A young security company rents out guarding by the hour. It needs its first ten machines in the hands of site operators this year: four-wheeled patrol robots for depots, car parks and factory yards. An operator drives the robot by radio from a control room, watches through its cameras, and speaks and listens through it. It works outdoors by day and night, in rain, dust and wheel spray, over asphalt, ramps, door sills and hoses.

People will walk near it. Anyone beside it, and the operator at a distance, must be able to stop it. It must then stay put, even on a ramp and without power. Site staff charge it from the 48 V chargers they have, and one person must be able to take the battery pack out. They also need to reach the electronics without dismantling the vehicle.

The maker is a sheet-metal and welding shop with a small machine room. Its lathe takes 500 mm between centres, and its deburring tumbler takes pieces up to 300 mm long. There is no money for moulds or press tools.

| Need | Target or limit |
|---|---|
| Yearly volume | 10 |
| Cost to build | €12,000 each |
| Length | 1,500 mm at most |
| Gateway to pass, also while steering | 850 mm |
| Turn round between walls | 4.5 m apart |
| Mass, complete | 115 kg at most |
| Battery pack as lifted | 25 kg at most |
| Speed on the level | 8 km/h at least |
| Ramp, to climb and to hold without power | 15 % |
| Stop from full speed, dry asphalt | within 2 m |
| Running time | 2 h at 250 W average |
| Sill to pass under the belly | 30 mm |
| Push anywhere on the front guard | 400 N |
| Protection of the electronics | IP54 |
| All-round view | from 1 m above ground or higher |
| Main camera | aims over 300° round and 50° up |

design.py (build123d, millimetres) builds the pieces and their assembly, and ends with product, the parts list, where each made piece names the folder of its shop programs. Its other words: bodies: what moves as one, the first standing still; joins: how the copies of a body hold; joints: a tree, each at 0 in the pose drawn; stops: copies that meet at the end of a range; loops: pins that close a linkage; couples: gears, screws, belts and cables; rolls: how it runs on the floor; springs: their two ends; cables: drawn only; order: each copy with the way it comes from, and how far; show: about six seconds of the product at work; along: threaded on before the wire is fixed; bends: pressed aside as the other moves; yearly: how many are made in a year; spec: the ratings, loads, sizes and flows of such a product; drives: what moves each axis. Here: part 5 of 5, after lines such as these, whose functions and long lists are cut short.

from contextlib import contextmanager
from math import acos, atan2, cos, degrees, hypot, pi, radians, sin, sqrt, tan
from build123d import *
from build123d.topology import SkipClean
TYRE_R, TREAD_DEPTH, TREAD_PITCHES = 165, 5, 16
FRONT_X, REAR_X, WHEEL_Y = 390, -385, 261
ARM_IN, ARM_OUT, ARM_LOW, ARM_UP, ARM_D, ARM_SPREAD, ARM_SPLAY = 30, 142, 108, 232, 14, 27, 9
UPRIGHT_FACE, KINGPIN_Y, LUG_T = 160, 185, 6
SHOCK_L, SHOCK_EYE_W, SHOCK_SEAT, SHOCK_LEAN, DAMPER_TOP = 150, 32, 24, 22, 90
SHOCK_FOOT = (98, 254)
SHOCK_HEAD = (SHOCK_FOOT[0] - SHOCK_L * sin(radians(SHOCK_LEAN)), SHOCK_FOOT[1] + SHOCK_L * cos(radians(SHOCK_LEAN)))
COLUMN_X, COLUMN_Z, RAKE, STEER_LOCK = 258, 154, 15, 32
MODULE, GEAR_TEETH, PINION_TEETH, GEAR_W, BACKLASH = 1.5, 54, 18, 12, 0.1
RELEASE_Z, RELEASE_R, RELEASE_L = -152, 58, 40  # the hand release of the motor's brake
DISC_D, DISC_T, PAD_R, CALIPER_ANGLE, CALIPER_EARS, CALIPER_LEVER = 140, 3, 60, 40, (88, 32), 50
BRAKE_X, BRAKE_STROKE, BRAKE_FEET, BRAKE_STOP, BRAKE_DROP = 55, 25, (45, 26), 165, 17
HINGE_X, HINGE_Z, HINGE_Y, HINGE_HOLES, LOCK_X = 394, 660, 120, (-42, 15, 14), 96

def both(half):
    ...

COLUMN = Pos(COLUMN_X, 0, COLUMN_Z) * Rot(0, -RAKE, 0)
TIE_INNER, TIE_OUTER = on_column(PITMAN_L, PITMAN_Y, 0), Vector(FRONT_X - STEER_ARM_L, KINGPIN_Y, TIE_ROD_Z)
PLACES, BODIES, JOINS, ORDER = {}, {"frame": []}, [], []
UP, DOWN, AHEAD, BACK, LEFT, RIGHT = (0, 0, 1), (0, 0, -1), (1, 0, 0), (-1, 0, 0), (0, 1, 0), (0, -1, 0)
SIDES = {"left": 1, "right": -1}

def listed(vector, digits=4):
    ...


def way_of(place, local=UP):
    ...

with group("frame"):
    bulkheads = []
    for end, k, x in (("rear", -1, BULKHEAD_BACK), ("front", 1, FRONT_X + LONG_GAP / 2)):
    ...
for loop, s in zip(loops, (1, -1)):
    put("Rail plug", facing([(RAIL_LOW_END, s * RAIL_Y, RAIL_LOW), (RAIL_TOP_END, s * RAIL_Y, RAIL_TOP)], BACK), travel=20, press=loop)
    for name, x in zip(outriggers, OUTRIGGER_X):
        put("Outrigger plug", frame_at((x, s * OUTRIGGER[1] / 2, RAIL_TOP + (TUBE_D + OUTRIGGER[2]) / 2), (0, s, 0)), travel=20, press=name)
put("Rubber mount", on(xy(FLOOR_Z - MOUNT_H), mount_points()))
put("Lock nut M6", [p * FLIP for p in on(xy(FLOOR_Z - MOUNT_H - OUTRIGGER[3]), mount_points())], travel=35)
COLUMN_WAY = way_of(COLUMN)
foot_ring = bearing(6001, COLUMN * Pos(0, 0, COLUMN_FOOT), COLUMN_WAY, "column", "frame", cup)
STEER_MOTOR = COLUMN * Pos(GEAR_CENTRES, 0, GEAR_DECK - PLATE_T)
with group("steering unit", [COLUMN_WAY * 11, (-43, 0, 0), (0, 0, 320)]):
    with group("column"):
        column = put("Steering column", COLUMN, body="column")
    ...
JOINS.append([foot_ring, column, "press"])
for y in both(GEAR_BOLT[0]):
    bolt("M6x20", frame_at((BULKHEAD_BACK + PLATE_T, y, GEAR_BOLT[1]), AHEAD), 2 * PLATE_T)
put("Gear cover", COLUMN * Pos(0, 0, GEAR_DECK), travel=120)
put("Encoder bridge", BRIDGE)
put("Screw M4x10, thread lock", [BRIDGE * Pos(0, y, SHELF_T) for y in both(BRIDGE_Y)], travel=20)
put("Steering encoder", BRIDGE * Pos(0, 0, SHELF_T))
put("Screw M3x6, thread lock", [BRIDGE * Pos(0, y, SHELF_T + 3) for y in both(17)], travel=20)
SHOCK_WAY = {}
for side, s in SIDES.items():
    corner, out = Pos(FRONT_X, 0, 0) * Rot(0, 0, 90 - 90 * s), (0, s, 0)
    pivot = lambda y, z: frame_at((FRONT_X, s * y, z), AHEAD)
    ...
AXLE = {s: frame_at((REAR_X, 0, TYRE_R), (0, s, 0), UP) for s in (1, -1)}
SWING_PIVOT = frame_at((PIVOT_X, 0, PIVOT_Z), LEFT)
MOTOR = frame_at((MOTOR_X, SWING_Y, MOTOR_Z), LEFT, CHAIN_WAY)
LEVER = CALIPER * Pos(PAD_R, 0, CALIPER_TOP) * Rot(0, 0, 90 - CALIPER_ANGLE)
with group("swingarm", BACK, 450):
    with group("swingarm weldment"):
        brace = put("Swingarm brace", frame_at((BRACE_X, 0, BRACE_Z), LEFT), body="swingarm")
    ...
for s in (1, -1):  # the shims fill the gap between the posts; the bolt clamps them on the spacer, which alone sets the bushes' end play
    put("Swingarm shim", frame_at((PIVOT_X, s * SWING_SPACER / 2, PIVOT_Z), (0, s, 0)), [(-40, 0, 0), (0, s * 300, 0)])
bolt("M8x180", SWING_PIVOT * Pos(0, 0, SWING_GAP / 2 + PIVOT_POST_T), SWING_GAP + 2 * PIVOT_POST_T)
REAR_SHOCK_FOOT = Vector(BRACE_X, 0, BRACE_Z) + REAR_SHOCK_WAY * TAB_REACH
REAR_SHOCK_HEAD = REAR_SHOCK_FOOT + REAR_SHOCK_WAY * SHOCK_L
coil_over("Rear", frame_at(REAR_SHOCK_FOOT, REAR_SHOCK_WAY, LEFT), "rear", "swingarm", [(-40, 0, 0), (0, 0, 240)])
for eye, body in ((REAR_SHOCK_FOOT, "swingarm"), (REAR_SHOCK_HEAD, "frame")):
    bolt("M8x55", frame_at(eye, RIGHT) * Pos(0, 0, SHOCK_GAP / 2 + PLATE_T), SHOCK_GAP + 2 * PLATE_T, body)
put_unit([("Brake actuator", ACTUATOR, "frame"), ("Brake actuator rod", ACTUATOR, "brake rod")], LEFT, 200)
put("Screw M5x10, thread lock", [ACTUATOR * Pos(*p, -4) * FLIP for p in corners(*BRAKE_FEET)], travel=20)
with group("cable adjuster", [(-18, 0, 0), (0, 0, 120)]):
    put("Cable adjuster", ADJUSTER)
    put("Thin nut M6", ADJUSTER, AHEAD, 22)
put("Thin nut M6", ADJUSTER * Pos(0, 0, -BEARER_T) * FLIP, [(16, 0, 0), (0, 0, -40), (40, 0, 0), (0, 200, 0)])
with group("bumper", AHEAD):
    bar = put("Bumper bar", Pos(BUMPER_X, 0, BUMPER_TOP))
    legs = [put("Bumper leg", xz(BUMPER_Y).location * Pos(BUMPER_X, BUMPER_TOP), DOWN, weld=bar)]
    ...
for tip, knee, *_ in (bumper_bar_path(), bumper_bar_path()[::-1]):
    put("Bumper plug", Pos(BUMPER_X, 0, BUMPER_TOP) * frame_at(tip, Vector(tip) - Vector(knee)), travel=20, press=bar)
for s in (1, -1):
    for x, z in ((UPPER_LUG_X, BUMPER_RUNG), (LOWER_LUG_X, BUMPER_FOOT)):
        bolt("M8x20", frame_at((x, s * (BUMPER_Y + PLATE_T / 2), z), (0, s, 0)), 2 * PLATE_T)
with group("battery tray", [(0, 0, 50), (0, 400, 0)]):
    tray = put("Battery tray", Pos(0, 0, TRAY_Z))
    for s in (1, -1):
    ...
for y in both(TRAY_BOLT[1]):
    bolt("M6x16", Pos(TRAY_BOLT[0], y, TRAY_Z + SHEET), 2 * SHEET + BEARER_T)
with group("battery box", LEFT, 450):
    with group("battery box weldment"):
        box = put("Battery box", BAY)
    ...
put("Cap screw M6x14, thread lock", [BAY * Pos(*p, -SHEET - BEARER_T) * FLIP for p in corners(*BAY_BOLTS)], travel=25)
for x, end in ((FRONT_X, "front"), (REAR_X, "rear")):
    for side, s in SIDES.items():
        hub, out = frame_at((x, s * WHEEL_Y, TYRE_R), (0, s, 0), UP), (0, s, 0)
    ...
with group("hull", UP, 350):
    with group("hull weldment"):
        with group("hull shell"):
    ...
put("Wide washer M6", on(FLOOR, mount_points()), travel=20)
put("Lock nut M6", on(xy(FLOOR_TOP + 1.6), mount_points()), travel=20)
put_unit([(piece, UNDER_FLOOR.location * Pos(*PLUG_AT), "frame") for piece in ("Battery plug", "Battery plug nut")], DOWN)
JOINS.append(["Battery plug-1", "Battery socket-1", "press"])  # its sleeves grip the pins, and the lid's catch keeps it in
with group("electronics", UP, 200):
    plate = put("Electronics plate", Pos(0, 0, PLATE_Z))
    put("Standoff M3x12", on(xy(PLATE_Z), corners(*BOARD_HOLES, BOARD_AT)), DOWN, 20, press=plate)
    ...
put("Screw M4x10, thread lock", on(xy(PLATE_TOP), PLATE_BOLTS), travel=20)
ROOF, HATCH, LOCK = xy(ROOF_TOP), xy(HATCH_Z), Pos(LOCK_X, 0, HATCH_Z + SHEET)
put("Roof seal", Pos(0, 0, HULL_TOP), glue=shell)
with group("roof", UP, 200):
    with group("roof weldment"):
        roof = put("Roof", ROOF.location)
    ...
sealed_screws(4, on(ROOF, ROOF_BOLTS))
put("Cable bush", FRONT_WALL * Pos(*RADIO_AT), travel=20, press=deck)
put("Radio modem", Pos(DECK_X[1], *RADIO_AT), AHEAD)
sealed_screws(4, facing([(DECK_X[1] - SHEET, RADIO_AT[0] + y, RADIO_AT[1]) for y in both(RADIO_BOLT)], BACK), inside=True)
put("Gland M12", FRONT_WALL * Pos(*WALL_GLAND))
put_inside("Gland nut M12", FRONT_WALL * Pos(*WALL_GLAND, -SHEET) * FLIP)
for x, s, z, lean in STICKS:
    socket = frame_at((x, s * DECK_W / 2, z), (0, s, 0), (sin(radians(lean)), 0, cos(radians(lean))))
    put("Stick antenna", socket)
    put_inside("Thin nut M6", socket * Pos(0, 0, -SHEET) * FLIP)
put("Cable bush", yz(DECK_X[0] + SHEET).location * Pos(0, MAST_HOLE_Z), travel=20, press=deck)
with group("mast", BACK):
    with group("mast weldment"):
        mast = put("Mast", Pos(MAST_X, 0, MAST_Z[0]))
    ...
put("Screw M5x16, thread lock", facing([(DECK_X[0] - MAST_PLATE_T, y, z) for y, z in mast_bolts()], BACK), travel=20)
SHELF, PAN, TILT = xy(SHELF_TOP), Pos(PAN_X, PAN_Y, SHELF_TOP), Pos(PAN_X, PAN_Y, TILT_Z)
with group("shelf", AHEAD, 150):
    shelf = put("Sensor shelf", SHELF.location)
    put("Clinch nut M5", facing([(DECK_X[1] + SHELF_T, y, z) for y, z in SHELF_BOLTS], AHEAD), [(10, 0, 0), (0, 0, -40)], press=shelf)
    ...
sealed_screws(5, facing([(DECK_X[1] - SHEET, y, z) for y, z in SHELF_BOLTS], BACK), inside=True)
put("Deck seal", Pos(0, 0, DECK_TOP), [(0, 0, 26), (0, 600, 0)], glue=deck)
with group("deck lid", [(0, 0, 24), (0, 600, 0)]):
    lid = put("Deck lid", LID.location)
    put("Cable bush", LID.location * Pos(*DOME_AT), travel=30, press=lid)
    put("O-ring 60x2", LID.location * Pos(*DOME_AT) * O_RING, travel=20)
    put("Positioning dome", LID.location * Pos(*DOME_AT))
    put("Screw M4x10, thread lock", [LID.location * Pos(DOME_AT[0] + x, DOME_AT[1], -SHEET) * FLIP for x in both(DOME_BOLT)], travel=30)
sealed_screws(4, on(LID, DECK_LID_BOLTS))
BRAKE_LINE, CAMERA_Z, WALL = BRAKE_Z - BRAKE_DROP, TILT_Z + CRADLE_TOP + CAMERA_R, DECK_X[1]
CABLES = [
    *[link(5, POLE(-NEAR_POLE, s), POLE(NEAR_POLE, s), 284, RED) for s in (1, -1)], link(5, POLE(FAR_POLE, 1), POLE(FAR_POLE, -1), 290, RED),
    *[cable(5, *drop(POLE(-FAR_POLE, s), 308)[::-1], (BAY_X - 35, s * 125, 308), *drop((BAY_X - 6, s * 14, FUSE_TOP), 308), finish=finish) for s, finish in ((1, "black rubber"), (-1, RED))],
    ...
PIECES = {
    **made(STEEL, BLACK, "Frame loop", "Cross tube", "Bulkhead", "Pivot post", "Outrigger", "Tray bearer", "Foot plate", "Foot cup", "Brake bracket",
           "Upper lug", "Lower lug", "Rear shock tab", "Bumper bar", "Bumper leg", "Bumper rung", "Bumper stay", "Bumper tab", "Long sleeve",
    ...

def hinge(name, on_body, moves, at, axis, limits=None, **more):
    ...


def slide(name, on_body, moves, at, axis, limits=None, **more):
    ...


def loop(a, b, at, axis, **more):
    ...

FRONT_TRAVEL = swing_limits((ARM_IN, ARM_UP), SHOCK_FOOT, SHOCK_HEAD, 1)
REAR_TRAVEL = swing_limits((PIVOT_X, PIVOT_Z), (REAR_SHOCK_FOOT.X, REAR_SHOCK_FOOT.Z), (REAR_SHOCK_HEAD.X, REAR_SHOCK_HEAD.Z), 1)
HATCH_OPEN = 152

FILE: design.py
JOINTS = [  # the springs stand at their static sag, 285 N each in front and 590 N behind; the wheels rise 20 and 27 from there, and drop 16 and 21
    hinge("swingarm", "frame", "swingarm", SWING_PIVOT.position, LEFT, REAR_TRAVEL),
    hinge("rear axle", "swingarm", "rear axle", AXLE[1].position, LEFT),
    hinge("drive motor", "swingarm", "motor shaft", MOTOR.position, LEFT),
    hinge("brake release", "swingarm", "brake release", (MOTOR * Pos(0, -RELEASE_R, RELEASE_Z)).position, way_of(MOTOR, RIGHT), (0, 90), holds_by=["Drive motor-1", "Brake release lever-1"]),  # its cam and return spring lie inside the brake
    hinge("rear damper eye", "swingarm", "rear damper", REAR_SHOCK_FOOT, LEFT),
    slide("rear damper", "rear damper", "rear damper rod", REAR_SHOCK_HEAD, REAR_SHOCK_WAY),
    hinge("steering", "frame", "column", COLUMN.position, COLUMN_WAY, both(STEER_LOCK)),  # 35 degrees at the inner wheel, 26 at the outer; the stop pin ends the travel 1 further on
    hinge("steering motor", "frame", "steering pinion", STEER_MOTOR.position, COLUMN_WAY),
    slide("brake", "frame", "brake rod", (BRAKE_X - 90, 0, BRAKE_LINE), AHEAD, (0, BRAKE_STROKE)),
    hinge("caliper", "swingarm", "caliper lever", LEVER.position, LEFT),  # the pads close inside the bought caliper, and are drawn open
    # The camera looks up at any bearing. The controller lets it dip 30 degrees within 15 of straight ahead, 15 degrees over the shelf (from 110 right to 70 left),
    # and keeps it level or higher beyond, over its gland, the lamp and the deck lid, which it clears by 6
    hinge("camera pan", "frame", "pan", PAN.position, UP, both(175)),
    hinge("camera tilt", "pan", "tilt", TILT.position, RIGHT, (-30, 60)),
    hinge("hatch", "frame", "hatch", (HINGE_X, 0, HINGE_Z), LEFT, (0, HATCH_OPEN), holds_by=["Hinge leaf-1", "Hinge strap-1"], after={"lock": 90}),
    hinge("lock", "hatch", "lock", LOCK.position, UP, (0, 90), holds_by=["Lock body-1", "Lock cam-1"]),  # its wafers and stops lie inside the barrel
]
LOOPS = [loop("rear damper rod", "frame", REAR_SHOCK_HEAD, LEFT)]
SPRINGS = [{"copy": "Rear spring-1", "from": ["rear damper", listed(REAR_SHOCK_FOOT + REAR_SHOCK_WAY * SHOCK_SEAT)], "to": ["rear damper rod", listed(REAR_SHOCK_HEAD - REAR_SHOCK_WAY * SHOCK_SEAT)]}]
STOPS = [{"joint": "swingarm", "at": at, "between": ["Rear damper body-1", f"Rear damper {part}-1"]} for at, part in zip(REAR_TRAVEL, ("rod", "buffer"))]
STOPS += [{"joint": "hatch", "at": HATCH_OPEN, "between": ["Hinge strap-1", "Frame end bar-2"]}]
for k, (side, s) in enumerate(SIDES.items(), 1):
    at, rise = lambda y, z: Vector(FRONT_X, s * y, z), (s, 0, 0)
    JOINTS += [
        hinge(f"{side} suspension", "frame", f"{side} upper arm", at(ARM_IN, ARM_UP), rise, FRONT_TRAVEL),
        hinge(f"{side} lower arm", "frame", f"{side} lower arm", at(ARM_IN, ARM_LOW), rise),
        hinge(f"{side} upright", f"{side} upper arm", f"{side} upright", at(ARM_OUT, ARM_UP), rise),
        hinge(f"{side} kingpin", f"{side} upright", f"{side} knuckle", at(KINGPIN_Y, TYRE_R), UP),
        hinge(f"{side} wheel", f"{side} knuckle", f"{side} wheel", at(WHEEL_Y, TYRE_R), LEFT),
        hinge(f"{side} damper eye", f"{side} upper arm", f"{side} damper", at(*SHOCK_FOOT), rise),
        slide(f"{side} damper", f"{side} damper", f"{side} damper rod", at(*SHOCK_HEAD), SHOCK_WAY[side]),
        {**hinge(f"{side} tie rod", "column", f"{side} tie rod", (TIE_INNER.X, s * TIE_INNER.Y, TIE_INNER.Z), COLUMN_WAY), "type": "ball"},
    ]
    LOOPS += [loop(f"{side} lower arm", f"{side} upright", at(ARM_OUT, ARM_LOW), rise), loop(f"{side} damper rod", "frame", at(*SHOCK_HEAD), rise),
              loop(f"{side} tie rod", f"{side} knuckle", (TIE_OUTER.X, s * TIE_OUTER.Y, TIE_OUTER.Z), UP, type="ball")]
    SPRINGS.append({"copy": f"Front spring-{k}", "from": [f"{side} damper", listed(at(*SHOCK_FOOT) + SHOCK_WAY[side] * SHOCK_SEAT)], "to": [f"{side} damper rod", listed(at(*SHOCK_HEAD) - SHOCK_WAY[side] * SHOCK_SEAT)]})
    STOPS += [{"joint": f"{side} suspension", "at": limit, "between": [f"Front damper body-{k}", f"Front damper {part}-{k}"]} for limit, part in zip(FRONT_TRAVEL, ("rod", "buffer"))]

LEVEL = {"left suspension": 0, "right suspension": 0, "swingarm": 0}

product = {
    "name": "Four-wheeled security patrol robot",
    "yearly": 10,
    "pieces": PIECES,
    "bodies": BODIES,
    "joins": JOINS,
    "joints": JOINTS,
    "loops": LOOPS,
    "springs": SPRINGS,
    "stops": STOPS,
    "bends": [[f"{kind} damper buffer-{k}", f"{kind} damper body-{k}"] for kind, k in (("Front", 1), ("Front", 2), ("Rear", 1))],
    "couples": [
        {"follows": "drive motor", "drive": "rear axle", "between": ["Motor sprocket-1", "Axle sprocket-1"], "belt": "Chain-1"},
        {"follows": "steering motor", "drive": "steering", "ratio": -GEAR_TEETH / PINION_TEETH, "between": ["Steering pinion-1", "Steering gear-1"]},
        {"follows": "caliper", "drive": "brake", "ratio": round(degrees(1 / CALIPER_LEVER), 3), "cable": True},
    ],
    "drives": [
        {"joint": "rear axle", "by": ["Drive motor-1", "Drive motor shaft-1"], "rated": 43, "peak": 60, "speed": 960, "brake": True},
        {"joint": "steering", "by": ["Steering motor-1", "Steering motor shaft-1"], "rated": 23, "peak": 30, "speed": 30},
        {"joint": "brake", "by": ["Brake actuator-1", "Brake actuator rod-1"], "rated": 500, "peak": 600, "speed": 12},
        {"joint": "camera pan", "by": ["Pan servo-1", "Pan servo horn-1"], "rated": 2, "peak": 3, "speed": 40},
        {"joint": "camera tilt", "by": ["Tilt servo-1", "Tilt servo shaft-1"], "rated": 2, "peak": 3, "speed": 20},
    ],
    "rolls": {"along": [1, 0, 0], "wheels": [["left wheel", "Tyre-1"], ["right wheel", "Tyre-2"], ["rear axle", "Tyre-3", "Tyre-4"]], "driven_by": "rear axle"},
    "cables": CABLES,
    "order": ORDER,
    "show": [
        {"move": {"rear axle": 240, "camera pan": 50, **LEVEL}, "seconds": 1.5},
        {"move": {"rear axle": 360, "steering": -30, "camera pan": -110, "camera tilt": 35, **LEVEL}, "seconds": 1.5},
        {"move": {"rear axle": 450, "steering": 30, "camera pan": 40, "camera tilt": -15, **LEVEL}, "seconds": 1.5},
        {"move": {"steering": 0, "brake": BRAKE_STROKE, "camera pan": 0, "camera tilt": 0, **LEVEL}, "seconds": 1.5},
    ],
    # "ip" is the hull's; the battery box only sheds spray, and is drained and vented
    "spec": {"grams": 92000, "volts": 48, "watts": 250, "run_hours": 2, "ip": 54, "use": "vehicle, outdoor", "size": [1280, 657, None]},
}
